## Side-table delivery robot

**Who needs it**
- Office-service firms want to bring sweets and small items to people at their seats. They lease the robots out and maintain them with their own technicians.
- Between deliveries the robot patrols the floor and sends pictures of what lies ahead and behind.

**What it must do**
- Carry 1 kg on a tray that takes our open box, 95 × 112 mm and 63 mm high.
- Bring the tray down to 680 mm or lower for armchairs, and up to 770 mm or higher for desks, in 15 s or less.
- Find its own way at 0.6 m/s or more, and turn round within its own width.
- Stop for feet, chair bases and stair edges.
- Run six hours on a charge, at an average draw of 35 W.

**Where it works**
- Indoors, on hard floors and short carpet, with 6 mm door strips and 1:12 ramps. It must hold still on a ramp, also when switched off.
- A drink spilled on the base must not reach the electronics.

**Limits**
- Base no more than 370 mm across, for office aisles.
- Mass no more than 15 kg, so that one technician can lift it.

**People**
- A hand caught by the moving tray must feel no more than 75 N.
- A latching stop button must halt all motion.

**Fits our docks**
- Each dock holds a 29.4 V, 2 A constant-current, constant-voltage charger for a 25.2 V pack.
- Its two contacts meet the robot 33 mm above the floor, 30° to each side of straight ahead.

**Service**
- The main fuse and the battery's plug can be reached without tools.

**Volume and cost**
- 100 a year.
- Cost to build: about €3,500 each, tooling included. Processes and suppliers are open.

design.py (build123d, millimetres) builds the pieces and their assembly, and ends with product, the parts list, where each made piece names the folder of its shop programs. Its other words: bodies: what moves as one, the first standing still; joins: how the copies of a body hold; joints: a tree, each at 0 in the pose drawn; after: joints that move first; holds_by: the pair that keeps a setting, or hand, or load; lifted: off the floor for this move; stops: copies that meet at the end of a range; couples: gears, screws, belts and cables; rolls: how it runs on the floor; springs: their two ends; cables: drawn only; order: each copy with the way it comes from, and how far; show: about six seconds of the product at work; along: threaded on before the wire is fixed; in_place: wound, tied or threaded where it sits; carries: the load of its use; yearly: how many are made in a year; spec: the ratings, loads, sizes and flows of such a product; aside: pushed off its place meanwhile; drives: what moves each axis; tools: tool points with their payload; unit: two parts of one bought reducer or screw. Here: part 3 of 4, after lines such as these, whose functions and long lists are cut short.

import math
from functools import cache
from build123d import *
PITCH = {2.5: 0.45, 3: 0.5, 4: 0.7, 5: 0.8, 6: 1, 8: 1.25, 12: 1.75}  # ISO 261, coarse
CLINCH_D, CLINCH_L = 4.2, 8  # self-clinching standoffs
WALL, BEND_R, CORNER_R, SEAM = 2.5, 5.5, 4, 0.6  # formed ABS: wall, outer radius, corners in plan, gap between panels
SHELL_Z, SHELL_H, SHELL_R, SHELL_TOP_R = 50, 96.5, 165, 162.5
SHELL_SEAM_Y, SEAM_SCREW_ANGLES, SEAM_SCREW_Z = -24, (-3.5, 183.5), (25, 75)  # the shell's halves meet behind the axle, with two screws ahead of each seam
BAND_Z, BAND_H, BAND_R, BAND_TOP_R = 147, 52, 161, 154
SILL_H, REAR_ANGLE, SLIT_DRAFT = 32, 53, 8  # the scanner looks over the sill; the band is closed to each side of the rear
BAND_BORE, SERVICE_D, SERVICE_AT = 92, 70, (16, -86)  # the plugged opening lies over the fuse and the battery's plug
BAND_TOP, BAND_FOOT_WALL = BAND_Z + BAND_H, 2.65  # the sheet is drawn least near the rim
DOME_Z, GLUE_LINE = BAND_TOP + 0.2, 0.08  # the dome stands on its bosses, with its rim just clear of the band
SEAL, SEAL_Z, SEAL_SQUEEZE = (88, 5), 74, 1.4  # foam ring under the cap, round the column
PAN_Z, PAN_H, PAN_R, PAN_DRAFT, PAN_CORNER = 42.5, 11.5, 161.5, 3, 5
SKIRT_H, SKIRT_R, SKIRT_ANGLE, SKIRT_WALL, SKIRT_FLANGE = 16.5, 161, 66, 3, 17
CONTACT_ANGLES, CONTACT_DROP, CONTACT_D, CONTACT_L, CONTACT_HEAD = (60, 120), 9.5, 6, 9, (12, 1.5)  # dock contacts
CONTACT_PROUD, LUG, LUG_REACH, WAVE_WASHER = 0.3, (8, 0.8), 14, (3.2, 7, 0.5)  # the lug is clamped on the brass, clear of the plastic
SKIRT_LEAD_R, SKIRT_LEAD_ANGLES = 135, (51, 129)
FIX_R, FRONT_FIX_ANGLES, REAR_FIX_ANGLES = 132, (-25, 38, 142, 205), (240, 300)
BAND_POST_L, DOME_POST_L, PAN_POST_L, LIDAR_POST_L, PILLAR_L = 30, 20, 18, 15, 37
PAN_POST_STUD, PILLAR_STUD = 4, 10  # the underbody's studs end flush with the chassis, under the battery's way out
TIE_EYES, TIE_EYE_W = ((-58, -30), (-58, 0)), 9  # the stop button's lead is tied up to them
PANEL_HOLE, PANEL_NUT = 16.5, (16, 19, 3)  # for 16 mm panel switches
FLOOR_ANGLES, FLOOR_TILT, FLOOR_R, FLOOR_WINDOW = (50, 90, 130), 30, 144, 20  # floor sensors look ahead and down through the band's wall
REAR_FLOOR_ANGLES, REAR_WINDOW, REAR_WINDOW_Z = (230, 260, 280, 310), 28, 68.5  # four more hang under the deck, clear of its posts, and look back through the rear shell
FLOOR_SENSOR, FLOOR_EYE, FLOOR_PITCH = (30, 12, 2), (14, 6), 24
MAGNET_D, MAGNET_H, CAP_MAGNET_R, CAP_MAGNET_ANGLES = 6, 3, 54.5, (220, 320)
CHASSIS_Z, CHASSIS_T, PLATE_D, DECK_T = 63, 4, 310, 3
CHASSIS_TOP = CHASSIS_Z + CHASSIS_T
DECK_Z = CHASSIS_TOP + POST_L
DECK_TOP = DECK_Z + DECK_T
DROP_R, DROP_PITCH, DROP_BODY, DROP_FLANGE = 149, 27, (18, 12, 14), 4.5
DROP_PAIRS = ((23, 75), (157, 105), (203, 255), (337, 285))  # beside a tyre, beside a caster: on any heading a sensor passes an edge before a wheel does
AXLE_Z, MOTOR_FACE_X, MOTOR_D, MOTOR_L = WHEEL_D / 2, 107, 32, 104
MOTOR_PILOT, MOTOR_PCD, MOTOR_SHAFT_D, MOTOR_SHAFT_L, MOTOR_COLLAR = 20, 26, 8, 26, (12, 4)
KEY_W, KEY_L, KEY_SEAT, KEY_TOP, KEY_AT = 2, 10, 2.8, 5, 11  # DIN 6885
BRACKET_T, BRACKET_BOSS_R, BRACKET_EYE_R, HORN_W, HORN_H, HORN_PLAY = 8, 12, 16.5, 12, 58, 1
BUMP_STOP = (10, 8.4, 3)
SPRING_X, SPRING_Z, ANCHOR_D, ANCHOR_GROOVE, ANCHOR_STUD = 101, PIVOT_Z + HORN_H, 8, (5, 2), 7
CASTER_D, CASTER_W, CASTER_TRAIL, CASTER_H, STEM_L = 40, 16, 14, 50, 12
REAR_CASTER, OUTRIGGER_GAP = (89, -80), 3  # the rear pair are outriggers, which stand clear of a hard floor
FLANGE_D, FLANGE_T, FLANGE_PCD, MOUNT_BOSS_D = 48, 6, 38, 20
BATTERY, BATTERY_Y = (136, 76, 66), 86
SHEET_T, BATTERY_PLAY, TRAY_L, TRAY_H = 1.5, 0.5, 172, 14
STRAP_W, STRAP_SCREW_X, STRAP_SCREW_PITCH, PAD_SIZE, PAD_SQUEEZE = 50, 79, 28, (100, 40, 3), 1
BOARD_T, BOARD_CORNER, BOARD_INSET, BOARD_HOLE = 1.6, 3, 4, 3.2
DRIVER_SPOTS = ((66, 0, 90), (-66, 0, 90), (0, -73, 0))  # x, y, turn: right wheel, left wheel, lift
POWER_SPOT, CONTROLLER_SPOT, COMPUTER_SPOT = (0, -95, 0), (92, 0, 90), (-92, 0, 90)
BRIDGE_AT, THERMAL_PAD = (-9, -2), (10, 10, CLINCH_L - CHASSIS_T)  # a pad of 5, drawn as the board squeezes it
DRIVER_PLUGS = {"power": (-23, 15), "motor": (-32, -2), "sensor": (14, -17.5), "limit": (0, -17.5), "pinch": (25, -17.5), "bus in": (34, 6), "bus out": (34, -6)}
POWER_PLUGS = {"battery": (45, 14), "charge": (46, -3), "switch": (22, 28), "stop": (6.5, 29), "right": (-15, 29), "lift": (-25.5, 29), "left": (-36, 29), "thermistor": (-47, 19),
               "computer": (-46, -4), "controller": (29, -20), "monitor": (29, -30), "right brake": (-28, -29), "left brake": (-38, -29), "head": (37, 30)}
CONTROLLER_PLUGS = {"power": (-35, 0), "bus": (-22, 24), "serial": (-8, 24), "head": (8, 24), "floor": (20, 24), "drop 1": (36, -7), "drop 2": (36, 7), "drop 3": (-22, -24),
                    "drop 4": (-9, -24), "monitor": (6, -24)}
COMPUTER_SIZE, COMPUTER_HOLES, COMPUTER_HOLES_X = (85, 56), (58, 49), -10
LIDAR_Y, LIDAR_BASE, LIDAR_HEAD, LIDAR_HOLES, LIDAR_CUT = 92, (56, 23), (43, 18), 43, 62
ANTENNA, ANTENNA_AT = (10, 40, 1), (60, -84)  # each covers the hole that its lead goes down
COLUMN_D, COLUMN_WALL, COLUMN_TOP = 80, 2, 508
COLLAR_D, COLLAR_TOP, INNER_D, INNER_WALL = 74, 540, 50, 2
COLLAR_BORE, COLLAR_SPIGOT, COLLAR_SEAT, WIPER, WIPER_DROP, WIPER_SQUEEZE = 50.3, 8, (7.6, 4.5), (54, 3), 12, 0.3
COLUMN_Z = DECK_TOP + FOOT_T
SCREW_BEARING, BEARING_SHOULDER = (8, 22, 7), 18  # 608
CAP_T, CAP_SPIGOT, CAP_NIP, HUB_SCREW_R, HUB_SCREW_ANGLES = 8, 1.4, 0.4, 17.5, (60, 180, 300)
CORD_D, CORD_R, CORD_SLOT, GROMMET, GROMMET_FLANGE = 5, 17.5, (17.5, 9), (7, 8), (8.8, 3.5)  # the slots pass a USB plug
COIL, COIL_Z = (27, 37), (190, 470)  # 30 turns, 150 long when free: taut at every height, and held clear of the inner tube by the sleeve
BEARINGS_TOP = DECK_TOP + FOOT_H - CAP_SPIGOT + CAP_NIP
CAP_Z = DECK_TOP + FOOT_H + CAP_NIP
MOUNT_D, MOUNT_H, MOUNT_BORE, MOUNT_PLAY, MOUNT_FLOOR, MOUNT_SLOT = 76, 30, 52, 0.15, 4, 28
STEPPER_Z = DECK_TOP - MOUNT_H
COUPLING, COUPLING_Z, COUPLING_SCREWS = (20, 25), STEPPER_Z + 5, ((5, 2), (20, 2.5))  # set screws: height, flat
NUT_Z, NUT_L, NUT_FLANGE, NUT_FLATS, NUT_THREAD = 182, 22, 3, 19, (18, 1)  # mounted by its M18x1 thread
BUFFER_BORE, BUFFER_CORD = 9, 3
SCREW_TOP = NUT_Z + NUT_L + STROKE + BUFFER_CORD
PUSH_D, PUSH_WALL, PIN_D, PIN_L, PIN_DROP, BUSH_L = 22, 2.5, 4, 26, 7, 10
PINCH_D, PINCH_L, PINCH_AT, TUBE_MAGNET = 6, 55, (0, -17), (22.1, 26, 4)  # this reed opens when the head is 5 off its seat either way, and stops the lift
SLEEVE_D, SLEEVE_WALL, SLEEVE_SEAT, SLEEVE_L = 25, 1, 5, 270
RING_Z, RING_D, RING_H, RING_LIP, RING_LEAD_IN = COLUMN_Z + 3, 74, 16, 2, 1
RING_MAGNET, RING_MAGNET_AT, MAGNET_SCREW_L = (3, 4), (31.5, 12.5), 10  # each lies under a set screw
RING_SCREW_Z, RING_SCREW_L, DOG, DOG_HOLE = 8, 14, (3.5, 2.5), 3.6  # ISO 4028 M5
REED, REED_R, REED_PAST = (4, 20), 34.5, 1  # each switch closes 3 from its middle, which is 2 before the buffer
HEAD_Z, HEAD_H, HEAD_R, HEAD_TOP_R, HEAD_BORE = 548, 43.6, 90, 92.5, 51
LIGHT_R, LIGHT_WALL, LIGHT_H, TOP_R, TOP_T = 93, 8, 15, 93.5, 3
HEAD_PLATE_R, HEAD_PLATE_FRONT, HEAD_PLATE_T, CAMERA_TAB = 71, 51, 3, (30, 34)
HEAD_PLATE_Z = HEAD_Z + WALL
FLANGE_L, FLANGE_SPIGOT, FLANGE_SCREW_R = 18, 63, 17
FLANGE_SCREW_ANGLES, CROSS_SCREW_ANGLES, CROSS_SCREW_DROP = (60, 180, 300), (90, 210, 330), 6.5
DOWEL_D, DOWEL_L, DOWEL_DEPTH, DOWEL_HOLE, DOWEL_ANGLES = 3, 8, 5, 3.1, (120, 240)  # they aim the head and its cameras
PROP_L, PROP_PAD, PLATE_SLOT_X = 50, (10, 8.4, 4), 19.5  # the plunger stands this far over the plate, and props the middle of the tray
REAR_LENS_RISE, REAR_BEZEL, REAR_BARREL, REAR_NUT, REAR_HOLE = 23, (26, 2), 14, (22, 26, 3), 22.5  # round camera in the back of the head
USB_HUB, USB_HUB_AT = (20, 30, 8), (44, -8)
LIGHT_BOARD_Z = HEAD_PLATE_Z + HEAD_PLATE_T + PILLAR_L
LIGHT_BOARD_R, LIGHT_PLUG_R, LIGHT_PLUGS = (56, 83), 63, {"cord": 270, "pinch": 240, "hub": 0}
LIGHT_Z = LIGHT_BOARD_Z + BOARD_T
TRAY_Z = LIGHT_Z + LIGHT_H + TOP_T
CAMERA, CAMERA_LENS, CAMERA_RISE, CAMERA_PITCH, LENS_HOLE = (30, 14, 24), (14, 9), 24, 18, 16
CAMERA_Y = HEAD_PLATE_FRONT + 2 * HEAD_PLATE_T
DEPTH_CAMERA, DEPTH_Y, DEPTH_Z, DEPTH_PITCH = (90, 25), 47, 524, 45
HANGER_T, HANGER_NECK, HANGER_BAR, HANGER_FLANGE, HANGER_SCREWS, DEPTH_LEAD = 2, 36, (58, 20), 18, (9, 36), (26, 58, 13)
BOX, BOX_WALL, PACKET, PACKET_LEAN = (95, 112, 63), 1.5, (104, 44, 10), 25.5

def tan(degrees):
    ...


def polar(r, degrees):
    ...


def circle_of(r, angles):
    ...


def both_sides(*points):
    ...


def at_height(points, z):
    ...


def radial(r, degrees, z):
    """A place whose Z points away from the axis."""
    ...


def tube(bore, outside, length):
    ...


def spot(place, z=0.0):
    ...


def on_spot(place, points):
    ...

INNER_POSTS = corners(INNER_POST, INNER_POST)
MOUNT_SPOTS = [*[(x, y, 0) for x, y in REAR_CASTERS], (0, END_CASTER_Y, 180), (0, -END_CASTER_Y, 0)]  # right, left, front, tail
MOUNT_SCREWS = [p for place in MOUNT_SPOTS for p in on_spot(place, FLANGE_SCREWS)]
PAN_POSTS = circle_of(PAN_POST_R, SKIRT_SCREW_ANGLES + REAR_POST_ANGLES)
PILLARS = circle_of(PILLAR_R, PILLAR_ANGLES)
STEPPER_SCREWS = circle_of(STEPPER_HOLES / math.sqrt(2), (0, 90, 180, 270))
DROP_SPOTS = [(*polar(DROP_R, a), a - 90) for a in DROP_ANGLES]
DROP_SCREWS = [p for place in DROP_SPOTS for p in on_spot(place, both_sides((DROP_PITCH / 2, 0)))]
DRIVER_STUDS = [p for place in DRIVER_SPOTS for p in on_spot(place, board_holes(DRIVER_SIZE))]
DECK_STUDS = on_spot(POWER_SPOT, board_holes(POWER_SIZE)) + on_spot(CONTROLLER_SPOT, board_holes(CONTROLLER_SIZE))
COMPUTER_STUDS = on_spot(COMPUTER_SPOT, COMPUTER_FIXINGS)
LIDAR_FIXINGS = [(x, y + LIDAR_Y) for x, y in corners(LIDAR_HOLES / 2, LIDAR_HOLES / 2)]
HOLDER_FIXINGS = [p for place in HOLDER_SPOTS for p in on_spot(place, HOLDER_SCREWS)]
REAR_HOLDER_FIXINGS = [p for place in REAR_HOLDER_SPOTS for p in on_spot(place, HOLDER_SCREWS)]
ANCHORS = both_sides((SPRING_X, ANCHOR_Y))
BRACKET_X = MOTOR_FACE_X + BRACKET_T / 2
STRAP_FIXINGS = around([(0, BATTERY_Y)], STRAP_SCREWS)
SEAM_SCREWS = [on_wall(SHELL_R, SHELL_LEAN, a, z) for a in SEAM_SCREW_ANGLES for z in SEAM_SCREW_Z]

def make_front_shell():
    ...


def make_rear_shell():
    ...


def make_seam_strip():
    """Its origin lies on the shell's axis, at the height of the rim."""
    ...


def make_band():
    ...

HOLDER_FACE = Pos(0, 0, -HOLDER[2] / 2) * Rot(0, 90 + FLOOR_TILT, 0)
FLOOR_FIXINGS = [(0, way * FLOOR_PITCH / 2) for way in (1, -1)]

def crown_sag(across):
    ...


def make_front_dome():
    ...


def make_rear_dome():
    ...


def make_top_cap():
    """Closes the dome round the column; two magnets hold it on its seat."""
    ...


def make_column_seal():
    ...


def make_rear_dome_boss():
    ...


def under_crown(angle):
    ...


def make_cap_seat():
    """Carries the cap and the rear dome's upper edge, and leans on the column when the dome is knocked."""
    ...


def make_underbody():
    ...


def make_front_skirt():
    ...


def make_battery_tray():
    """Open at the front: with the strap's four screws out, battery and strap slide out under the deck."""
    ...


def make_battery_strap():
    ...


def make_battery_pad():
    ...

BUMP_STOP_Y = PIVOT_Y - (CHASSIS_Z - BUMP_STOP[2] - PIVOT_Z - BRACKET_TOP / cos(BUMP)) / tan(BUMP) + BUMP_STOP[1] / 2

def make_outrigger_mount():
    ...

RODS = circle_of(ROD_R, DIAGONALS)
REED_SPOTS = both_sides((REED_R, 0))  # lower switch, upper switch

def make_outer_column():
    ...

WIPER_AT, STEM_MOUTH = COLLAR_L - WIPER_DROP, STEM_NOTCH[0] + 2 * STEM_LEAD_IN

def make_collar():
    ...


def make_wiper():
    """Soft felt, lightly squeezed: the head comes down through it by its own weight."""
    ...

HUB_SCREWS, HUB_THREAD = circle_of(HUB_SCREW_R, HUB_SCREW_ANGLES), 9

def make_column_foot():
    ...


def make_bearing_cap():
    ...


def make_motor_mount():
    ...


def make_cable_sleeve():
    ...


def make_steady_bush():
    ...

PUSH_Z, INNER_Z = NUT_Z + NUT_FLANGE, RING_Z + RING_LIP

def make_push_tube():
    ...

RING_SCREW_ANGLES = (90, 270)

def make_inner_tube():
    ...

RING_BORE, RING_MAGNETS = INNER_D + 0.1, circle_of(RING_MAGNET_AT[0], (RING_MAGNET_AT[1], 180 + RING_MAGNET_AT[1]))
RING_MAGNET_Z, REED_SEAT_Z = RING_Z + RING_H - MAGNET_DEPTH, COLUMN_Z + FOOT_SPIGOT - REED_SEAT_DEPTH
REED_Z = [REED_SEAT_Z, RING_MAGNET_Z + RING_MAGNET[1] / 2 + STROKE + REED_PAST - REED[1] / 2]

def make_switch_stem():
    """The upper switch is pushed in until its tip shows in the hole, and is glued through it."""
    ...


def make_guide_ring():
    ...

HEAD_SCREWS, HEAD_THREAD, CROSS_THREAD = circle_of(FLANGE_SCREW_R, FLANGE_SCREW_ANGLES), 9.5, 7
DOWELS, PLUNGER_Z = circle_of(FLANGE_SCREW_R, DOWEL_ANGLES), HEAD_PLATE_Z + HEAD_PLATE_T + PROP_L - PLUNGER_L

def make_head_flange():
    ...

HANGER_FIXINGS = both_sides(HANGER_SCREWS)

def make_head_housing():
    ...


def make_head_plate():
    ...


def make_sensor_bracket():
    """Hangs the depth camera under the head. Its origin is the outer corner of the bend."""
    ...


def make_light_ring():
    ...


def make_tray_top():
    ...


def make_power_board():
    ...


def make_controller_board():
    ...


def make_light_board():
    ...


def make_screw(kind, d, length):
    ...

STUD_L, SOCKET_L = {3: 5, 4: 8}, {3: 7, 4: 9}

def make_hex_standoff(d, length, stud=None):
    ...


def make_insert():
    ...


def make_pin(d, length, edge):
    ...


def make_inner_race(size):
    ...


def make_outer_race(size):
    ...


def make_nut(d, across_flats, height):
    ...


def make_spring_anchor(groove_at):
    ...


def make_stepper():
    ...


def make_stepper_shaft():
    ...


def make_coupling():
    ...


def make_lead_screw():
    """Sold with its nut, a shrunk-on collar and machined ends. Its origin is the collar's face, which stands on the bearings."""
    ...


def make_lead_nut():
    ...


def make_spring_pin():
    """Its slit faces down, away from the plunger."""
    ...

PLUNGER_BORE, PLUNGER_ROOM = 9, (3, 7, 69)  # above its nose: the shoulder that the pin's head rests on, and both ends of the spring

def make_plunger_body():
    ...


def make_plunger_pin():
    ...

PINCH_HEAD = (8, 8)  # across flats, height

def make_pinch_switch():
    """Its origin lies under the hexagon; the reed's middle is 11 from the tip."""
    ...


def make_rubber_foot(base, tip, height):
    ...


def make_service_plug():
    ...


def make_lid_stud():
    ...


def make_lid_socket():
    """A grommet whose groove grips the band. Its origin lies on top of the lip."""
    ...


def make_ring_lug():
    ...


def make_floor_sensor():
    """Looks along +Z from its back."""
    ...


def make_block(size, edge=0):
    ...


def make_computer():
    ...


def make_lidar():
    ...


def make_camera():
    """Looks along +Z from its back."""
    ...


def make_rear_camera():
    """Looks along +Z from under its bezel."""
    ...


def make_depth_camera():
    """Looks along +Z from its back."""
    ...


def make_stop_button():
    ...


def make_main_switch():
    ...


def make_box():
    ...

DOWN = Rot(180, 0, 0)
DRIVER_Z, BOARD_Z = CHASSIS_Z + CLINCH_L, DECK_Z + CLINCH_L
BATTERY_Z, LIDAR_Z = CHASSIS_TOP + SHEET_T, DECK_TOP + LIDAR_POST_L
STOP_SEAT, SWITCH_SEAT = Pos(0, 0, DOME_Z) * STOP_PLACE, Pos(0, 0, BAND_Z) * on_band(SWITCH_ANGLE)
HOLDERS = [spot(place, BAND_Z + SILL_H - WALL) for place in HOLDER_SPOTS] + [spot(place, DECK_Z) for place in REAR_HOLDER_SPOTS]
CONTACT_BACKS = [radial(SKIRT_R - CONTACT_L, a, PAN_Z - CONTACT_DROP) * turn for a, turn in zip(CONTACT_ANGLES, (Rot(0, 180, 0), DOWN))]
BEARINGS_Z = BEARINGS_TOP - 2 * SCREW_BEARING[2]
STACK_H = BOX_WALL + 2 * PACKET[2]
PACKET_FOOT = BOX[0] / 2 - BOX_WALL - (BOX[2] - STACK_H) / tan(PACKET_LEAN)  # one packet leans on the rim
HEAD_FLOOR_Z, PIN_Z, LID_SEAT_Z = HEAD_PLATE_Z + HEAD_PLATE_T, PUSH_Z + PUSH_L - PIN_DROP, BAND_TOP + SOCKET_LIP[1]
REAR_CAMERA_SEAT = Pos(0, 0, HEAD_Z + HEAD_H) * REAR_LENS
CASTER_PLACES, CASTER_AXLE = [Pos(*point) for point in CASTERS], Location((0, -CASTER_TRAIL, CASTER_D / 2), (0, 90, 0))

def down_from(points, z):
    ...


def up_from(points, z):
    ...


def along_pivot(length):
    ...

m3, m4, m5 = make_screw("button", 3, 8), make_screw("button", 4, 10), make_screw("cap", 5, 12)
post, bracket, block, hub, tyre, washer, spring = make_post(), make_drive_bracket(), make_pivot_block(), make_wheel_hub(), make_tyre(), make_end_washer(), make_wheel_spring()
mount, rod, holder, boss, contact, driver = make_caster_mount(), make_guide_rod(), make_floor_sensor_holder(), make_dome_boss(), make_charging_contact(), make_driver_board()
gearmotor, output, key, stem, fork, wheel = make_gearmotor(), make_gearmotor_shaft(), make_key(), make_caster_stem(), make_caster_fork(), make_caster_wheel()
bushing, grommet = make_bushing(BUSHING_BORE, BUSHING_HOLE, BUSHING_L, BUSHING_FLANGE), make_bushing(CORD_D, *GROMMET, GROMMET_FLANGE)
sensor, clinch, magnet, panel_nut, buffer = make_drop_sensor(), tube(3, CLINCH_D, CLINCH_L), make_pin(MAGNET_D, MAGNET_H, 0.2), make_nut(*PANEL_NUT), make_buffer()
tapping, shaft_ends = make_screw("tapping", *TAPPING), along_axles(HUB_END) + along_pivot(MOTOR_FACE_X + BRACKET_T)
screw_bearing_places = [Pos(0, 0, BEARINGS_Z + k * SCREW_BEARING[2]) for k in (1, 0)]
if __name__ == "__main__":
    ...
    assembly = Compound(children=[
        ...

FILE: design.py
        *[place * Pos(0, HORN_H) * DOWN * make_spring_anchor(MOTOR_FACE_X - SPRING_X) for place in along_pivot(MOTOR_FACE_X)],  # Horn anchor, thread lock
        *[place * make_spring_anchor(SPRING_Z - CHASSIS_TOP) for place in down_from(ANCHORS, CHASSIS_TOP)],  # Chassis anchor, thread lock
        *[Location((x, y - ANCHOR_GROOVE[0] / 2, SPRING_Z), (-90, 0, 0)) * spring for x, y in ANCHORS],  # Wheel spring
        *[place * make_rubber_foot(*BUMP_STOP) for place in down_from(both_sides((BRACKET_X, BUMP_STOP_Y)), CHASSIS_Z)],  # Bump stop

        *[spot(place, CASTER_H + OUTRIGGER_GAP) * make_outrigger_mount() for place in MOUNT_SPOTS[:2]],  # Outrigger mount
        *[spot(place, CASTER_H) * mount for place in MOUNT_SPOTS[2:]],  # Caster mount
        *[place * m4 for place in up_from(MOUNT_SCREWS, CHASSIS_Z - FLANGE_T)],  # Mount screw, thread lock
        *[place * stem for place in CASTER_PLACES[:3]],  # Caster stem
        *[place * fork for place in CASTER_PLACES[:3]],  # Caster fork
        *[place * CASTER_AXLE * wheel for place in CASTER_PLACES[:3]],  # Caster wheel
        CASTER_PLACES[3] * stem,  # Tail caster stem-1
        CASTER_PLACES[3] * fork,  # Tail caster fork-1
        CASTER_PLACES[3] * CASTER_AXLE * wheel,  # Tail caster wheel-1

        Pos(0, BATTERY_Y, CHASSIS_TOP) * make_battery_tray(),  # Battery tray-1
        Pos(0, BATTERY_Y, BATTERY_Z) * make_block(BATTERY, 3),  # Battery-1
        Pos(0, BATTERY_Y, BATTERY_Z + BATTERY[2] - PAD_SQUEEZE) * make_battery_pad(),  # Battery pad-1
        Pos(0, BATTERY_Y, BATTERY_Z) * make_battery_strap(),  # Battery strap-1
        *[place * make_screw("button", 4, 8) for place in down_from(STRAP_FIXINGS, BATTERY_Z + SHEET_T)],  # Strap screw, thread lock
        *[place * clinch for place in down_from(DRIVER_STUDS, CHASSIS_Z) + down_from(DECK_STUDS, DECK_Z)],  # Board standoff
        *[spot(place, CHASSIS_TOP) * Pos(*BRIDGE_AT) * make_block(THERMAL_PAD) for place in DRIVER_SPOTS],  # Thermal pad
        *[spot(place, DRIVER_Z) * driver for place in DRIVER_SPOTS],  # Driver board
        spot(POWER_SPOT, BOARD_Z) * make_power_board(),  # Power board-1
        spot(CONTROLLER_SPOT, BOARD_Z) * make_controller_board(),  # Controller board-1
        *[place * m3 for place in down_from(DRIVER_STUDS, DRIVER_Z + BOARD_T) + down_from(DECK_STUDS, BOARD_Z + BOARD_T)],  # Board screw
        *[place * tube(2.5, CLINCH_D, CLINCH_L) for place in down_from(COMPUTER_STUDS, DECK_Z)],  # Computer standoff
        spot(COMPUTER_SPOT, BOARD_Z) * make_computer(),  # Computer-1
        *[place * make_screw("cap", 2.5, 6) for place in down_from(COMPUTER_STUDS, BOARD_Z + BOARD_T)],  # Computer screw
        *[place * make_hex_standoff(3, LIDAR_POST_L) for place in down_from(LIDAR_FIXINGS, DECK_TOP)],  # Scanner standoff
        Pos(0, LIDAR_Y, LIDAR_Z) * make_lidar(),  # Lidar-1
        *[place * m3 for place in up_from(LIDAR_FIXINGS, DECK_Z)],  # Scanner screw
        *[spot(place, CHASSIS_Z) * sensor for place in DROP_SPOTS],  # Drop sensor
        *[place * m3 for place in up_from(DROP_SCREWS, CHASSIS_Z - DROP_FLANGE)],  # Drop sensor screw
        *[place * make_block(ANTENNA) for place in down_from(both_sides(ANTENNA_AT), BAND_TOP)],  # Antenna

        Pos(0, 0, DECK_TOP) * make_column_foot(),  # Column foot-1
        *[place * make_screw("cap", 5, 20) for place in down_from(INNER_POSTS, COLUMN_Z)],  # Foot screw
        Pos(0, 0, STEPPER_Z) * make_motor_mount(),  # Motor mount-1
        Location((0, 0, STEPPER_Z), (0, 0, 45)) * make_stepper(),  # Lift motor-1
        Location((0, 0, STEPPER_Z), (0, 0, 90)) * make_stepper_shaft(),  # Lift motor shaft-1
        *[place * m3 for place in down_from(STEPPER_SCREWS, STEPPER_Z + MOUNT_FLOOR)],  # Lift motor screw, thread lock
        Pos(0, 0, COUPLING_Z) * make_coupling(),  # Coupling-1
        *[radial(flat + 6, 180, COUPLING_Z + z) * make_screw("set", 4, 6) for z, flat in COUPLING_SCREWS],  # Coupling set screw, thread lock
        Pos(0, 0, BEARINGS_TOP) * make_lead_screw(),  # Lead screw-1
        Pos(0, 0, NUT_Z) * make_lead_nut(),  # Lead nut-1
        *[place * make_outer_race(SCREW_BEARING) for place in screw_bearing_places],  # Lift bearing outer
        *[place * make_inner_race(SCREW_BEARING) for place in screw_bearing_places],  # Lift bearing inner
        Pos(0, 0, BEARINGS_Z - 1) * tube(SCREW_BEARING[0] + 0.1, 12, 1),  # Shim ring-1
        Pos(0, 0, BEARINGS_Z - 5) * make_nut(8, 13, 4),  # Locknut, thread lock-1
        Pos(0, 0, CAP_Z) * make_bearing_cap(),  # Bearing cap-1
        *[place * make_screw("cap", 3, 16) for place in down_from(HUB_SCREWS, CAP_Z + CAP_T)],  # Bearing cap screw
        *[place * grommet for place in up_from([(CORD_R, 0)], CAP_Z) + down_from([(CORD_R, 0)], HEAD_PLATE_Z)],  # Cord grommet
        Pos(0, 0, COIL_Z[0]) * tube(*COIL, COIL_Z[1] - COIL_Z[0]),  # Coiled cord-1

        Pos(0, 0, CAP_Z + CAP_T - SLEEVE_SEAT) * make_cable_sleeve(),  # Cable sleeve-1
        Pos(0, 0, SCREW_TOP - BUFFER_CORD / 2) * buffer,  # Top buffer-1
        Pos(0, 0, SCREW_TOP) * make_steady_bush(),  # Steady bush-1
        Pos(0, 0, SCREW_TOP + BUSH_L) * m4,  # Bush screw, thread lock-1
        Pos(0, 0, NUT_Z - BUFFER_CORD / 2) * buffer,  # Bottom buffer-1
        *[place * rod for place in down_from(RODS, COLUMN_Z)],  # Guide rod
        Pos(0, 0, COLUMN_Z) * make_outer_column(),  # Outer column-1
        *[place * make_screw("cap", 4, 50) for place in up_from(RODS, STEPPER_Z)],  # Column screw
        *[Pos(*point, z) * make_pin(*REED, 0.3) for point, z in zip(REED_SPOTS, REED_Z)],  # Limit switch
        Pos(*REED_SPOTS[1], REED_SEAT_Z) * make_switch_stem(),  # Switch stem-1
        Pos(0, 0, COLUMN_TOP) * make_collar(),  # Collar-1
        Pos(0, 0, COLUMN_TOP + WIPER_AT) * make_wiper(),  # Wiper-1
        *[place * make_screw("cap", 4, 40) for place in down_from(RODS, COLLAR_TOP - COLLAR_SEAT[1])],  # Collar screw, thread lock
        Pos(0, 0, PUSH_Z) * make_push_tube(),  # Push tube-1
        radial(PIN_L / 2, 90, PIN_Z) * make_spring_pin(),  # Spring pin-1
        Pos(0, 0, PIN_Z + PIN_D / 2) * tube(*TUBE_MAGNET),  # Tube magnet-1
        Pos(0, 0, INNER_Z) * make_inner_tube(),  # Inner tube-1
        Pos(0, 0, RING_Z) * make_guide_ring(),  # Guide ring-1
        *[radial(INNER_D / 2 + RING_SCREW_L - DOG[1], a, RING_Z + RING_SCREW_Z) * make_screw("dog", 5, RING_SCREW_L) for a in RING_SCREW_ANGLES],  # Ring screw, thread lock
        *[place * make_pin(*RING_MAGNET, 0.2) for place in down_from(RING_MAGNETS, RING_MAGNET_Z)],  # Ring magnet
        *[place * make_screw("set", 4, MAGNET_SCREW_L) for place in down_from(RING_MAGNETS, RING_Z + RING_H)],  # Magnet screw, thread lock
        Pos(0, 0, HEAD_PLATE_Z - FLANGE_L) * make_head_flange(),  # Head flange-1
        *[place * make_pin(DOWEL_D, DOWEL_L, 0.3) for place in down_from(DOWELS, HEAD_PLATE_Z - DOWEL_DEPTH)],  # Head dowel
        *[radial(INNER_D / 2, a, HEAD_PLATE_Z - CROSS_SCREW_DROP) * m3 for a in CROSS_SCREW_ANGLES],  # Cross screw, thread lock

        Pos(0, 0, HEAD_Z + HEAD_H) * make_head_housing(),  # Head housing-1
        Pos(0, 0, HEAD_PLATE_Z) * make_head_plate(),  # Head plate-1
        *[place * m4 for place in down_from(HEAD_SCREWS, HEAD_FLOOR_Z)],  # Head screw, thread lock
        Pos(0, 0, PLUNGER_Z) * make_plunger_body(),  # Plunger body, nylon patch-1
        Pos(0, 0, PLUNGER_Z) * make_plunger_pin(),  # Plunger pin-1
        Pos(0, 0, PLUNGER_Z + PLUNGER_ROOM[1]) * tube(6.6, 8.8, PLUNGER_ROOM[2] - PLUNGER_ROOM[1]),  # Plunger spring-1
        Pos(*PINCH_AT, HEAD_FLOOR_Z) * make_pinch_switch(),  # Pinch switch-1
        Pos(0, 0, LIGHT_Z + LIGHT_H) * make_rubber_foot(*PROP_PAD),  # Prop pad-1
        Pos(*USB_HUB_AT, HEAD_FLOOR_Z) * make_block(USB_HUB, 1),  # USB hub-1
        radial(CAMERA_Y, 90, HEAD_PLATE_Z + CAMERA_RISE) * make_camera(),  # Head camera-1
        *[Pos(x, 0) * radial(CAMERA_Y - HEAD_PLATE_T, 90, HEAD_PLATE_Z + CAMERA_RISE) * DOWN * m3 for x in (CAMERA_PITCH / 2, -CAMERA_PITCH / 2)],  # Camera screw
        REAR_CAMERA_SEAT * make_rear_camera(),  # Rear camera-1
        REAR_CAMERA_SEAT * Pos(0, 0, -WALL - REAR_NUT[1] ** 2 / (8 * (HEAD_R - WALL)) - REAR_NUT[2]) * make_nut(*REAR_NUT),  # Camera nut-1
        Pos(0, DEPTH_Y, HEAD_Z) * make_sensor_bracket(),  # Sensor bracket-1
        *[place * m3 for place in up_from(HANGER_FIXINGS, HEAD_Z - HANGER_T)],  # Sensor bracket screw, nylon patch
        radial(DEPTH_Y, 90, DEPTH_Z) * make_depth_camera(),  # Depth camera-1
        *[Pos(x, 0) * radial(DEPTH_Y - HANGER_T, 90, DEPTH_Z) * DOWN * m3 for x in (DEPTH_PITCH / 2, -DEPTH_PITCH / 2)],  # Depth camera screw
        *[place * make_hex_standoff(4, PILLAR_L, PILLAR_STUD) for place in down_from(PILLARS, HEAD_FLOOR_Z)],  # Tray pillar
        *[place * m4 for place in up_from(PILLARS, HEAD_Z)],  # Pillar screw, nylon patch
        Pos(0, 0, LIGHT_BOARD_Z) * make_light_board(),  # Light board-1
        Pos(0, 0, LIGHT_Z) * make_light_ring(),  # Light ring-1
        Pos(0, 0, LIGHT_Z + LIGHT_H) * make_tray_top(),  # Tray top-1
        Pos(0, 0, TRAY_Z) * make_box(),  # Box-1
        *[Location((side * (PACKET[1] + 1) / 2, 0, TRAY_Z + BOX_WALL + k * PACKET[2]), (0, 0, 90)) * make_block(PACKET) for k in (0, 1) for side in (1, -1)],  # Sweets packet
        Location((PACKET_FOOT, 0, TRAY_Z + STACK_H), (0, -PACKET_LEAN, 0)) * Pos(PACKET[0] / 2, 0) * make_block(PACKET),  # Sweets packet-5

        Pos(0, 0, SHELL_Z) * make_front_shell(),  # Front shell-1
        Pos(0, 0, SHELL_Z) * make_rear_shell(),  # Rear shell-1
        *[Location((0, 0, SHELL_Z), (0, 0, a)) * make_seam_strip() for a in SEAM_SCREW_ANGLES],  # Seam strip
        *[Pos(0, 0, SHELL_Z) * place * tapping for place in SEAM_SCREWS],  # Seam screw
        Pos(0, 0, BAND_Z) * make_band(),  # Band-1
        Pos(*SERVICE_AT, BAND_TOP) * make_service_plug(),  # Service plug-1
        *[place * holder for place in HOLDERS],  # Floor sensor holder
        *[place * HOLDER_FACE * make_floor_sensor() for place in HOLDERS],  # Floor sensor
        *[place * HOLDER_FACE * Pos(x, y, FLOOR_SENSOR[2]) * tapping for place in HOLDERS for x, y in FLOOR_FIXINGS],  # Floor sensor screw
        *[place * tapping for place in down_from(HOLDER_FIXINGS, BAND_Z + SILL_H) + down_from(REAR_HOLDER_FIXINGS, DECK_TOP)],  # Holder screw
        *[place * make_hex_standoff(4, BAND_POST_L) for place in down_from(circle_of(FIX_R, FRONT_FIX_ANGLES), SHELL_Z + SHELL_H)],  # Band standoff
        *[place * m4 for place in up_from(circle_of(FIX_R, FRONT_FIX_ANGLES), DECK_Z)],  # Shell screw, nylon patch
        *[place * make_hex_standoff(4, DOME_POST_L) for place in down_from(circle_of(FIX_R, FRONT_FIX_ANGLES), BAND_Z + SILL_H)],  # Dome standoff
        Pos(0, 0, DOME_Z) * make_front_dome(),  # Front dome-1
        Pos(0, 0, DOME_Z) * make_rear_dome(),  # Rear dome-1
        *[Location((*polar(FIX_R, a), BAND_TOP), (0, 0, a)) * boss for a in FRONT_FIX_ANGLES],  # Dome boss
        *[Location((*polar(FIX_R, a), LID_SEAT_Z), (0, 0, a)) * make_rear_dome_boss() for a in REAR_FIX_ANGLES],  # Rear dome boss
        *[place * make_insert() for place in up_from(circle_of(FIX_R, FRONT_FIX_ANGLES), BAND_TOP) + up_from(circle_of(FIX_R, REAR_FIX_ANGLES), LID_SEAT_Z)],  # Boss insert
        *[place * make_lid_stud() for place in down_from(circle_of(FIX_R, REAR_FIX_ANGLES), LID_SEAT_Z)],  # Rear dome stud, nylon patch
        *[place * make_lid_socket() for place in down_from(circle_of(FIX_R, REAR_FIX_ANGLES), LID_SEAT_Z)],  # Rear dome socket
        Pos(0, 0, DOME_Z) * make_cap_seat(),  # Cap seat-1
        STOP_SEAT * Pos(0, 0, -crown_sag(PANEL_HOLE)) * make_stop_button(),  # Stop button-1
        STOP_SEAT * Pos(0, 0, -WALL - crown_sag(PANEL_NUT[1] / math.cos(math.pi / 6)) - PANEL_NUT[2]) * panel_nut,  # Panel nut-1
        SWITCH_SEAT * make_main_switch(),  # Main switch-1
        SWITCH_SEAT * Pos(0, 0, -BAND_FOOT_WALL - PANEL_NUT[1] ** 2 / (8 * BAND_TOP_R) - PANEL_NUT[2]) * panel_nut,  # Panel nut-2
        *[Pos(0, 0, DOME_Z) * under_crown(a) * Pos(0, 0, -2 * MAGNET_H) * magnet for a in CAP_MAGNET_ANGLES],  # Seat magnet
        Pos(0, 0, DOME_Z) * make_top_cap(),  # Top cap-1
        Pos(0, 0, DOME_Z + SEAL_Z - SEAL[1]) * make_column_seal(),  # Column seal-1
        *[Pos(0, 0, DOME_Z) * under_crown(a) * Pos(0, 0, -MAGNET_H) * magnet for a in CAP_MAGNET_ANGLES],  # Cap magnet
        *[place * make_hex_standoff(4, PAN_POST_L, PAN_POST_STUD) for place in down_from(PAN_POSTS, PAN_Z + WALL)],  # Underbody standoff
        Pos(0, 0, PAN_Z + PAN_H) * make_underbody(),  # Underbody-1
        *[place * m4 for place in up_from(PAN_POSTS[:4], PAN_Z - SKIRT_WALL) + up_from(PAN_POSTS[4:], PAN_Z)],  # Underbody screw, nylon patch
        Pos(0, 0, PAN_Z) * make_front_skirt(),  # Front skirt-1
        *[radial(SKIRT_R, a, PAN_Z - CONTACT_DROP) * contact for a in CONTACT_ANGLES],  # Charging contact
        *[place * make_ring_lug() for place in CONTACT_BACKS],  # Contact lug
        *[place * Pos(0, 0, LUG[1]) * tube(*WAVE_WASHER) for place in CONTACT_BACKS],  # Contact washer
        *[place * Pos(0, 0, LUG[1] + WAVE_WASHER[2]) * make_screw("button", 3, 6) for place in CONTACT_BACKS],  # Contact screw
    ])


# ================================================================ product
def made(name, material, finish):
    return {name: {"folder": name.lower().replace(" ", "_"), "material": material, "finish": finish}}


def bought(what, *names, **facts):
    return {name: {"bought": what, **facts} for name in names}


def thread(male, d, start, end, pitch=None):
    return {"male": male, "d": d, "pitch": pitch or PITCH[d], "from": list(start), "to": list(end)}


def tapped(d, points, start, end):
    return [thread(False, d, (x, y, start), (x, y, end)) for x, y in points]


def hex_standoff(name, d, length, finish="nickel", stud=None):
    threads = [thread(True, d, (0, 0, length), (0, 0, length + (stud or STUD_L[d]))), *tapped(d, [(0, 0)], 0, SOCKET_L[d])]
    return bought(f"hex standoff M{d}x{length}, male-female", name, material="steel", finish=finish, threads=threads)


def n(name, *numbers):
    """Copies by their numbers."""
    return [f"{name}-{k}" for k in numbers or (1,)]


def first(name, count):
    return n(name, *range(1, count + 1))


def of_side(name, each, k):
    """The copies of the right (k = 1) or the left (k = 2) side."""
    return n(name, *range(each * (k - 1) + 1, each * k + 1))


def joined(how, these, those):
    return [[a, b, how] for a, b in zip(these, those * len(these) if len(those) == 1 else those)]


UP, BELOW, AHEAD, BEHIND, LEFT, RIGHT = [0, 0, 1], [0, 0, -1], [0, 1, 0], [0, -1, 0], [-1, 0, 0], [1, 0, 0]


def put(copies, way=None, travel=30):
    return {"put": copies, "from": list(way), "travel": travel} if way else {"put": copies}


def radially(name, angles, travel=25, way=1):
    return [put(n(name, k), (*polar(way, a), 0), travel) for k, a in enumerate(angles, 1)]


def group(name, *steps):
    return {"group": name, "steps": list(steps)}


def drive_unit_steps(k):
    out, inward = [3 - 2 * k, 0, 0], [2 * k - 3, 0, 0]
    return [group(f"wheel {k}", put(n("Wheel hub", k)), put(n("Tyre", k), inward, 40)),
            group(f"drive unit {k}", put(n("Drive bracket", k)), put(n("Wheel gearmotor", k) + n("Gearmotor shaft", k), inward), put(of_side("Gearmotor screw, thread lock", 4, k), out),
                  {"put": n("Wheel key", k), "path": [[0, 0, 2 * KEY_W], [MOTOR_SHAFT_L * out[0], 0, 0]]}, put([f"@wheel {k}"], out), put(n("End washer", k), out), put(n("End screw, thread lock", k), out)),
            group(f"pivot block {k}", put(n("Pivot block", k)), put(n("Pivot bush", k), out)),
            put([f"@pivot block {k}"], out), put(n("Pivot key", k), out), put([f"@drive unit {k}"], out), put(n("End washer", k + 2), out), put(n("End screw, thread lock", k + 2), out)]


def floor_sensor_steps(k):
    ahead = (HOLDERS[k - 1] * HOLDER_FACE).z_axis.direction
    return [group(f"floor sensor {k}", put(n("Floor sensor holder", k)), put(n("Floor sensor", k), ahead), put(of_side("Floor sensor screw", 2, k), ahead)), put([f"@floor sensor {k}"], BELOW, 40)]


def boss_steps(k):
    rear = k - len(FRONT_FIX_ANGLES)
    boss, foot = (n("Rear dome boss", rear), n("Rear dome stud, nylon patch", rear)) if rear > 0 else (n("Dome boss", k), n("Dome standoff", k))
    return [group(f"boss {k}", put(boss), put(n("Boss insert", k), BELOW), put(foot, BELOW)), put([f"@boss {k}"], UP)]


def caster(k):
    return [f"Caster {part}-{k}" if k <= 3 else f"Tail caster {part}-1" for part in ("stem", "fork", "wheel")]


def wheel_body(k):
    return n("Gearmotor shaft", k) + n("Wheel key", k) + n("Wheel hub", k) + n("Tyre", k) + n("End washer", k) + n("End screw, thread lock", k)


def hinge(name, on, at, axis):
    return {"name": name, "type": "hinge", "on": on, "moves": name, "at": list(at), "axis": axis}


WHEELS, CASTER_NAMES = ("right wheel", "left wheel"), ("right caster", "left caster", "front caster", "tail caster")
GEARMOTOR = "brushless gear motor 32 mm, 24 V 30 W 4000 rpm, 24:1, 200 N radial, with Hall sensors, magnetic encoder and spring-applied brake 24 V 2.4 W 0.05 N m"
STEPPER_NAME = "stepper motor NEMA 17, 0.11 N m holding, 0.09 N m at 600 rpm, 1 A, with encoder"
PLUNGER = "long-stroke spring plunger M12x75, stroke 20, 40 to 60 N"
LEAD_SCREW = "lead screw Tr10x2 with machined ends and thread-mount bronze nut"
CASTER = "swivel castor 40 mm with M8 stem"
WHITE, BLACK, ANODISED = "#f4f3ef plastic", "#17181a plastic", "#141516 anodised"
ALUMINIUM, SHEET_ALUMINIUM, FREE_CUTTING, STAINLESS, ACETAL = "aluminium 6061-T6", "aluminium 5052-H32", "free-cutting steel 11SMnPb30", "stainless steel 303", "acetal (POM)"

# Rails
#   24 V        battery 25.2 V (29.4 V full), 10 A fuse, 10 A main switch
#   charge      from the dock's 29.4 V 2 A constant-current, constant-voltage charger: two contacts, a switch, a 3 A fuse and a diode. Only the controller's
#               heartbeat holds the switch closed: it opens within 0.1 s when the pack is full, hot or cold, and when the controller hangs or has no supply
#   24 V stop   1 A fuse, then the stop button, 0.3 A: both relay coils, both wheel brakes, and the resistor that precharges the drive rail
#   24 V head   0.75 A fuse, then the coiled cord, 0.45 A at most, which loses 0.4 V; the light board makes 5 V 2 A of it for its LEDs, the hub and the three cameras
#   24 V drive  behind two relays in series; 7 A at most, to the three drivers; the controller reads the rail and the link between the relays,
#               closes them only when the rail is charged, and not at all if a welded contact leaves the link live
#   5 V         converter, 3 A: computer with its fan, and over USB the lidar
#   5 V         second converter, 0.5 A, fed by diodes from the main switch or from the dock: the controller, which makes 3.3 V for itself and the drop and floor sensors
# Drives and sensors
#   wheel motors   1.4 A rated, 2.4 A peak: each on its own driver board (2.5 A), by a phase lead and a lead for Hall sensors and encoder
#   wheel brakes   0.1 A each, on the power board; their springs apply 1.2 N m a wheel when the stop button, the main switch or the controller cuts them
#   lift motor     1 A a phase, capped at 0.45 A for a trapped hand, and backed off when its encoder shows a stall: third driver board, by a phase lead and an encoder lead; both limit switches go to that board too; the lead screw locks itself
#   pinch switch   through light board and coiled cord to the lift driver's break input: open, or with a broken lead, it stops the motor, which then backs off 30
#   drivers        on one CAN line from the controller, each node with its crystal: lift, right, left; a plug with 120 ohm in the left driver ends it
#   floor sensors  on one serial line of the controller; they see edges, feet and chair bases from 0.13 to 0.6 m ahead, and the robot stops from 0.7 m/s in 0.17 m; the last four look back, and stop it in reverse
#   drop sensors   eight inputs of the controller, two on each lead; they alone guard turning, which is held to 0.2 m/s, as reversing is
#   controller     talks to the computer by a serial lead; it ramps the wheels at 0.5 m/s2, and holds them to 0.5 N m each while the tray is up
#   stop button    normally closed, on the power board; it cuts the drives, applies the brakes and leaves the computer on
#   head           one coiled cord round the sleeve, plugged at both ends; past each grommet it parts into the leads of USB, 24 V, light data and pinch switch
#   hood           the leads of both switches, the floor sensors and the antennas lie in loops, so that the hood slides up the column and the shell's halves come off, to free battery and boards
BEND_DIAMETERS = 3.3
RIGHT_DRIVER, LEFT_DRIVER, LIFT_DRIVER = ((place, DRIVER_PLUGS, DRIVER_Z) for place in DRIVER_SPOTS)
POWER, CONTROLLER = (POWER_SPOT, POWER_PLUGS, BOARD_Z), (CONTROLLER_SPOT, CONTROLLER_PLUGS, BOARD_Z)
SOCKET_Y, HEADER_X, HEADER_Z = COMPUTER_SIZE[0] / 2, COMPUTER_SPOT[0] - 24.5, BOARD_Z + BOARD_T + 8.5
STOP_LEAD = (STOP_SEAT * Pos(0, 0, -20)).position + Vector(-7, 0, 0)
RED, GREY, BLUE, DARK = "#b8261c rubber", "grey rubber", "#2a5db0 rubber", "black rubber"


def waypoint(body, point, way):
    return [body, [round(v, 2) for v in point], [round(v, 3) for v in Vector(way).normalized()]]


def laid(d, points, body="base"):
    """Waypoints of a cable that runs straight from point to point and rounds each corner."""
    points = [Vector(p) for p in points]
    through = [waypoint(body, points[0], points[1] - points[0])]
    for before, corner, after in zip(points, points[1:], points[2:]):
        a, b = (corner - before).normalized(), (after - corner).normalized()
        reach = BEND_DIAMETERS * d * tan(a.get_angle(b) / 2)
        through += [waypoint(body, corner - a * reach, a), waypoint(body, corner + b * reach, b)]
    return through + [waypoint(body, points[-1], points[-1] - points[-2])]


def cable(d, finish, *points):
    return {"d": d, "finish": finish, "through": laid(d, points)}


def out_of(board, name, z, aside=0.0):
    """From a plug straight up to z."""
    place, plugs, underside = board
    (x, y), = on_spot(place, [plugs[name]])
    return (x, y + aside, underside + BOARD_T + 0.5), (x, y + aside, z)


def into(board, name, z, aside=0.0):
    return out_of(board, name, z, aside)[::-1]


def riser(x, y, start, end):
    return (x, y, start), (x, y, end)


def on_body(body, d, finish, *points):
    return {"d": d, "finish": finish, "through": laid(d, points, body)}


def local(place, *points):
    return [tuple((place * Pos(*point)).position) for point in points]


def motor_lead(d, finish, *points):
    """Leaves a wheel motor, which swings with its bracket, and hangs in a bend under the chassis."""
    lead = cable(d, finish, *points)
    lead["through"][0][0] = "swing arm"
    return lead


def wheel_leads(side, driver, *by):
    return [motor_lead(3, DARK, (7 * side, -15, 36), *riser(3 * side, -41.5, 36, 98), (36 * side, -24, 98), *into(driver, "motor", 98)),
            motor_lead(2.5, GREY, (7 * side, -15, 46), *riser(4.5 * side, -35.5, 46, 92), *by, *into(driver, "sensor", 92))]


def charge_lead(k, finish, *by):
    side, z = 1 - 2 * k, PAN_Z - CONTACT_DROP
    x, y = polar(121, SKIRT_LEAD_ANGLES[0])
    return cable(2, finish, *local(CONTACT_BACKS[k], (0, LUG_REACH, 1.8), (0, LUG_REACH + 9, 1.8)), (side * x, y, z), (58 * side, 76, 47),
                 *riser(5.5 * side, 33, 47, 105), (22 * side, 44.5, 105), (72 * side, 44.5, 105), *riser(94.5 * side, 56, 105, 173), *by, *into(POWER, "charge", 173, -2.5 * side))


def floor_lead(k, side):
    """Down from one of a floor sensor's two sockets."""
    return local(HOLDERS[k] * HOLDER_FACE, (FLOOR_SENSOR[1] / 2, 4 * side, 3), (FLOOR_SENSOR[1] / 2 + 13, 4 * side, 3))


def drop_socket(k, way, *reach):
    """Points out from the socket at a drop sensor's anticlockwise (way 1) or clockwise end."""
    return local(spot(DROP_SPOTS[k], CHASSIS_Z), *[(-way * (DROP_BODY[0] / 2 + out), -3, DROP_LEAD_Z - CHASSIS_Z) for out in (0, *reach)])


def drop_leads(pair, *points):
    """From the sensor beside the tyre to the one beside the caster."""
    start, end = DROP_PAIRS[pair]
    way = 1 if end > start else -1
    arc = at_height(circle_of(DROP_R - 8, (start + 9 * way, (start + end) / 2, end - 9 * way)), DROP_LEAD_Z)
    return [cable(2, GREY, *drop_socket(2 * pair, way), *arc, *drop_socket(2 * pair + 1, -way)), cable(2, GREY, *drop_socket(2 * pair + 1, way, 10), *points)]


def onto_light_board(name):
    return riser(*polar(LIGHT_PLUG_R, LIGHT_PLUGS[name]), LIGHT_LEAD_Z, LIGHT_Z + 0.5)


DROP_LEAD_Z, LIGHT_LEAD_Z, USB_X, CORES_X, HUB_TOP = 51, LIGHT_Z + 12.5, CORD_R - 1.25, CORD_R + 1.25, HEAD_FLOOR_Z + USB_HUB[2]
CABLES = [
    cable(5, RED, (56, BATTERY_Y - BATTERY[1] / 2, 121), *riser(62.5, -52.5, 121, 180), *into(POWER, "battery", 180)),
    cable(2, GREY, (-56, BATTERY_Y - BATTERY[1] / 2, 121), (-60, -10, 129), *riser(-64, -49, 129, 165), (-48, -50, 165), *into(POWER, "thermistor", 165)),
    charge_lead(0, RED, (104, -72, 173)), charge_lead(1, DARK, (-104, -78, 173), (-40, -112, 173)),
    cable(4, RED, *out_of(POWER, "switch", 183), (-6, -100, 183), (26, -132, 183), (92, -104, 178), (128, -68, 162), (146, 0, 162), (128, 70, 162), (84, 70, 160), *local(SWITCH_SEAT, (0, 0, -56), (0, 0, -26))),
    cable(2.5, RED, *out_of(POWER, "stop", 176), *riser(-10, -41.8, 176, 210), (-36, -104, 210), (-84, -84, 212), *[(TIE_EYES[0][0], y, STOP_LEAD.Z) for y in (-48, STOP_LEAD.Y)], STOP_LEAD),
    cable(4, RED, *out_of(POWER, "right", 190), *riser(66, -60, 190, 108), *into(RIGHT_DRIVER, "power", 108)),
    cable(4, RED, *out_of(POWER, "lift", 182), *riser(-62, -54, 182, 112), *into(LIFT_DRIVER, "power", 112)),
    cable(4, RED, *out_of(POWER, "left", 174), *riser(-70.5, -57, 174, 118), *into(LEFT_DRIVER, "power", 118)),
    cable(3, RED, *out_of(POWER, "computer", 169.5), *riser(HEADER_X, -30, 169.5, HEADER_Z)),
    cable(3.5, RED, *out_of(POWER, "controller", 168), (62, -112, 168), *into(CONTROLLER, "power", 168)),
    cable(3, GREY, *out_of(POWER, "monitor", 163), (66, -116, 163), (118, -40, 166), *into(CONTROLLER, "monitor", 168)),
    *wheel_leads(1, RIGHT_DRIVER, (45, 0, 92)), *wheel_leads(-1, LEFT_DRIVER),
    motor_lead(2, DARK, (14, -16, 41), *riser(0, -32, 41, 109), (-30, -46, 106), *riser(-68.5, -50, 106, 162), (-78, -56, 162), (-76, -66, 162), (-64, -112, 161), *into(POWER, "right brake", 161)),
    motor_lead(2, DARK, (-14, -16, 41), *riser(0, -37.3, 41, 102), (-30, -50, 101), *riser(-65.5, -61, 101, 157), (-68, -116, 157), (-56, -128, 161), *into(POWER, "left brake", 161)),
    cable(3, DARK, (-9, -20.7, 104), (-23, -34.7, 104), *into(LIFT_DRIVER, "motor", 104)),
    cable(2.5, GREY, (9, -20.7, 104), (18, -29.7, 104), *into(LIFT_DRIVER, "sensor", 104)),
    *[cable(2, GREY, *riser(side * REED_R, 0, z, 125), (54 * side, -6, 125), (46 * side, -74, 125), *into(LIFT_DRIVER, "limit", 125, side)) for side, z in zip((1, -1), REED_Z)],
    cable(2.5, BLUE, *out_of(CONTROLLER, "bus", 164), *riser(69, -50.5, 164, 101), *into(LIFT_DRIVER, "bus in", 101)),
    cable(2.5, BLUE, *out_of(LIFT_DRIVER, "bus out", 96), (76, -62, 96), (77, 0, 96), *into(RIGHT_DRIVER, "bus in", 96)),
    cable(2.5, BLUE, *out_of(RIGHT_DRIVER, "bus out", 88), *at_height(both_sides((54, 45)), 88), *into(LEFT_DRIVER, "bus in", 88)),
    cable(2, BLUE, *out_of(CONTROLLER, "serial", 171), (56, 8, 171), *at_height(both_sides((42, 50)), 171), *riser(HEADER_X, 8, 168, HEADER_Z)),
    *drop_leads(0, (22, 104, DROP_LEAD_Z), *riser(2, 37, DROP_LEAD_Z, 109), (22, 44.5, 109), (66, 44.5, 109), *riser(91, 58.5, 109, 165), *into(CONTROLLER, "drop 2", 165)),
    *drop_leads(1, (-22, 104, DROP_LEAD_Z), *riser(-2, 37, DROP_LEAD_Z, 113), (22, 44.5, 113), (72, 44.5, 113), *riser(93, 51, 113, 161), *into(CONTROLLER, "drop 1", 161)),
    *drop_leads(2, (-22, -100, DROP_LEAD_Z), *riser(48, -90, DROP_LEAD_Z, 130), (69.5, -72, 130), *riser(69.5, -55.5, 130, 164.5), *into(CONTROLLER, "drop 4", 164.5)),
    *drop_leads(3, (24, -112, DROP_LEAD_Z), *riser(54, -94, DROP_LEAD_Z, 126), (72, -74, 126), *riser(72, -57, 126, 161), *into(CONTROLLER, "drop 3", 161)),
    cable(2, GREY, *out_of(CONTROLLER, "floor", 163), (60, 60, 168), (54, 76, 168), (92, 78, 168), (72, 84, 151), *floor_lead(0, -1)[::-1]),
    *[cable(2, GREY, *floor_lead(k, 1), *at_height(circle_of(123, (FLOOR_ANGLES[k] + 10, FLOOR_ANGLES[k + 1] - 10)), 149), *floor_lead(k + 1, -1)[::-1]) for k in (0, 1)],
    cable(2, GREY, *floor_lead(2, 1), (-82, 84, 153), *riser(-87, 49.5, 153, 113.5), *floor_lead(3, -1)[::-1]),
    *[cable(2, GREY, *floor_lead(k + 3, 1), *at_height(circle_of(123, (REAR_FLOOR_ANGLES[k] + 10, REAR_FLOOR_ANGLES[k + 1] - 10)), 113.5), *floor_lead(k + 4, -1)[::-1]) for k in (0, 2)],
    cable(2, GREY, *floor_lead(4, 1), *floor_lead(5, -1)[::-1]),
    cable(2.5, DARK, (-LIDAR_BASE[0] / 2, 76, 162), (-74, 76, 162), (-74, SOCKET_Y, 162)),
    *[cable(1.2, DARK, *riser(side * ANTENNA_AT[0], ANTENNA_AT[1], BAND_TOP, 189 + side), (side * 44, -132, 189 + side), *[(-44, -136, 190)] * (side > 0), (-80, -100, 185 + side),
            (-78 - 2 * side, -56, 168), (-81 - 2 * side, -49, 162), *riser(-82 - 2 * side, -38, 162, BOARD_Z + BOARD_T)) for side in (1, -1)],
    cable(2.5, DARK, (-94, SOCKET_Y, 161), *riser(-91, 57, 161, 132), (-70, 45, 132), (47, 45, 132), (47, 11, 132), *riser(USB_X, 0, 132, COIL_Z[0])),
    cable(1.5, GREY, *out_of(CONTROLLER, "head", 168), *riser(86, 52, 168, 135), (54, 6, 135), *riser(CORD_R + 0.6, 1.6, 135, COIL_Z[0])),
    cable(1.5, RED, *out_of(POWER, "head", 163), *riser(61, -58, 163, 135), (52, -52, 135), (52, -10, 135), *riser(CORD_R + 1.7, 0, 135, COIL_Z[0])),
    cable(1.5, GREY, *out_of(LIFT_DRIVER, "pinch", 131), (46, -60, 131), (48, -10, 131), *riser(CORD_R + 0.6, -1.6, 131, COIL_Z[0])),

    on_body("head", 2.5, DARK, *riser(USB_X, 0, COIL_Z[1], 578), *riser(USB_HUB_AT[0], USB_HUB_AT[1] - 10, 578, HUB_TOP)),
    on_body("head", 2.5, GREY, *riser(CORES_X, 0, COIL_Z[1], 562), (26, 8, 580), (26, 8, LIGHT_LEAD_Z), *onto_light_board("cord")),
    on_body("head", 1.5, GREY, *riser(*PINCH_AT, HEAD_FLOOR_Z + PINCH_HEAD[1], LIGHT_LEAD_Z), *onto_light_board("pinch")),
    on_body("head", 2, RED, *riser(*USB_HUB_AT, HUB_TOP, LIGHT_LEAD_Z), *onto_light_board("hub")),
    on_body("head", 2.5, DARK, *riser(51, -19, HUB_TOP, 573), (30, -56, 573), *local(REAR_CAMERA_SEAT, (0, 0, -REAR_BARREL - 16), (0, 0, -REAR_BARREL))),
    on_body("head", 3, DARK, *riser(39, 2, HUB_TOP, HEAD_PLATE_Z + CAMERA_RISE), *[(x, CAMERA_Y + 7, HEAD_PLATE_Z + CAMERA_RISE) for x in (39, CAMERA[0] / 2)]),
    on_body("head", 3, DARK, *riser(49, 2, HUB_TOP, 583), *riser(*DEPTH_LEAD[:2], 583, DEPTH_Z + DEPTH_CAMERA[1] / 2)),
]

product = {
    "name": "Side-table delivery robot",
    "yearly": 100,
    "pieces": {
        **made("Front shell", "ABS", WHITE), **made("Band", "ABS", BLACK), **made("Front dome", "ABS", WHITE), **made("Rear dome", "ABS", WHITE), **made("Top cap", "resin", "#f4f3ef paint"),
        **made("Underbody", "ABS", BLACK), **made("Front skirt", "PETG", BLACK), **made("Dome boss", "ABS", BLACK), **made("Cap seat", "ABS", BLACK),
        **made("Charging contact", "brass C360", "nickel"), **made("Floor sensor holder", "ABS", BLACK), **made("Column seal", "foam", "black foam"),
        **made("Chassis plate", "mild steel S235", "zinc steel"), **made("Deck", SHEET_ALUMINIUM, "aluminium"), **made("Post", FREE_CUTTING, "zinc steel"),
        **made("Battery tray", "galvanised steel DX51D", "zinc steel"), **made("Battery strap", "galvanised steel DX51D", "zinc steel"), **made("Battery pad", "foam", "dark grey foam"),
        **made("Drive bracket", ALUMINIUM, ANODISED), **made("Pivot shaft", STAINLESS, "stainless steel"), **made("Pivot block", ALUMINIUM, "aluminium"), **made("Wheel spring", "spring steel", "steel"),
        **made("Wheel hub", ALUMINIUM, ANODISED), **made("Tyre", "rubber NR", "black rubber"), **made("End washer", FREE_CUTTING, "zinc steel"), **made("Caster mount", ALUMINIUM, "aluminium"),
        **made("Column foot", ALUMINIUM, "aluminium"), **made("Motor mount", ALUMINIUM, "aluminium"), **made("Bearing cap", ALUMINIUM, "aluminium"),
        **made("Outer column", "aluminium 6063-T6", ANODISED), **made("Inner tube", "aluminium 6063-T6", ANODISED), **made("Guide rod", STAINLESS, "stainless steel"),
        **made("Switch stem", "aluminium 6063-T6", "aluminium"),
        **made("Push tube", "aluminium 6063-T6", "aluminium"), **made("Cable sleeve", "PVC", "grey plastic"), **made("Steady bush", ACETAL, WHITE), **made("Guide ring", ACETAL, WHITE),
        **made("Collar", ACETAL, BLACK), **made("Wiper", "felt", "black felt"), **made("Head flange", ALUMINIUM, "aluminium"),
        **made("Head housing", "ABS", BLACK), **made("Head plate", SHEET_ALUMINIUM, "aluminium"), **made("Sensor bracket", SHEET_ALUMINIUM, ANODISED),
        **made("Light ring", "acrylic", "#9a9ea3 plastic"), **made("Tray top", "ABS", "#2a2b2e plastic"),
        **made("Driver board", "FR4", "green"), **made("Power board", "FR4", "green"), **made("Controller board", "FR4", "green"), **made("Light board", "FR4", "white"),
        **made("Rear shell", "ABS", WHITE), **made("Seam strip", "ABS", BLACK), **made("Rear dome boss", "ABS", BLACK), **made("Outrigger mount", ALUMINIUM, "aluminium"),

        **bought("ISO7380 M3x8", "Board screw", "Scanner screw", "Drop sensor screw", "Lift motor screw, thread lock", "Camera screw"),
        **bought("ISO7380 M3x6", "Contact screw"), **bought("DIN137 M3", "Contact washer"), **bought("TAPPING 2.9x9.5", "Floor sensor screw", "Holder screw", finish="blackened steel"),
        **bought("ISO7380 M3x8", "Cross screw, thread lock", "Sensor bracket screw, nylon patch", "Depth camera screw", finish="blackened steel"),
        **bought("ISO7380 M4x10", "Mount screw, thread lock", "Bush screw, thread lock", "Head screw, thread lock", "Shell screw, nylon patch"),
        **bought("ISO7380 M4x10", "Pillar screw, nylon patch", "Underbody screw, nylon patch", finish="blackened steel"), **bought("ISO7380 M4x8", "Strap screw, thread lock"),
        **bought("ISO4762 M5x12", "Post screw", "Deck screw", "Bracket screw, thread lock"), **bought("ISO4762 M5x20", "Foot screw"), **bought("ISO4762 M4x50", "Column screw"),
        **bought("ISO4762 M4x40", "Collar screw, thread lock", finish="blackened steel"), **bought("ISO7380 M3x12", "Gearmotor screw, thread lock"), **bought("ISO4762 M3x16", "Bearing cap screw"),
        **bought("ISO4762 M2.5x6", "Computer screw"), **bought("ISO10642 M4x12", "End screw, thread lock"),
        **bought("ISO4026 M4x6", "Coupling set screw, thread lock"), **bought("ISO4026 M4x10", "Magnet screw, thread lock", finish="stainless steel"), **bought("ISO4035 M8x1", "Locknut, thread lock"),
        **bought("TAPPING 2.9x9.5", "Seam screw"), **bought("ISO2338 3x8", "Head dowel"), **bought("INSERT M4x8", "Boss insert"),
        **bought("STANDOFF M3x8", "Board standoff"), **bought("STANDOFF M2.5x8", "Computer standoff"),
        **bought("BEARING 608", "Lift bearing outer", "Lift bearing inner"),
        **bought("MAGNET 6x3", "Seat magnet", "Cap magnet"), **bought("MAGNET 3x4", "Ring magnet"), **bought("ORING 9x3", "Top buffer", "Bottom buffer"),
        **bought("FOOT 10x3", "Bump stop"), **bought("FOOT 10x4", "Prop pad"),
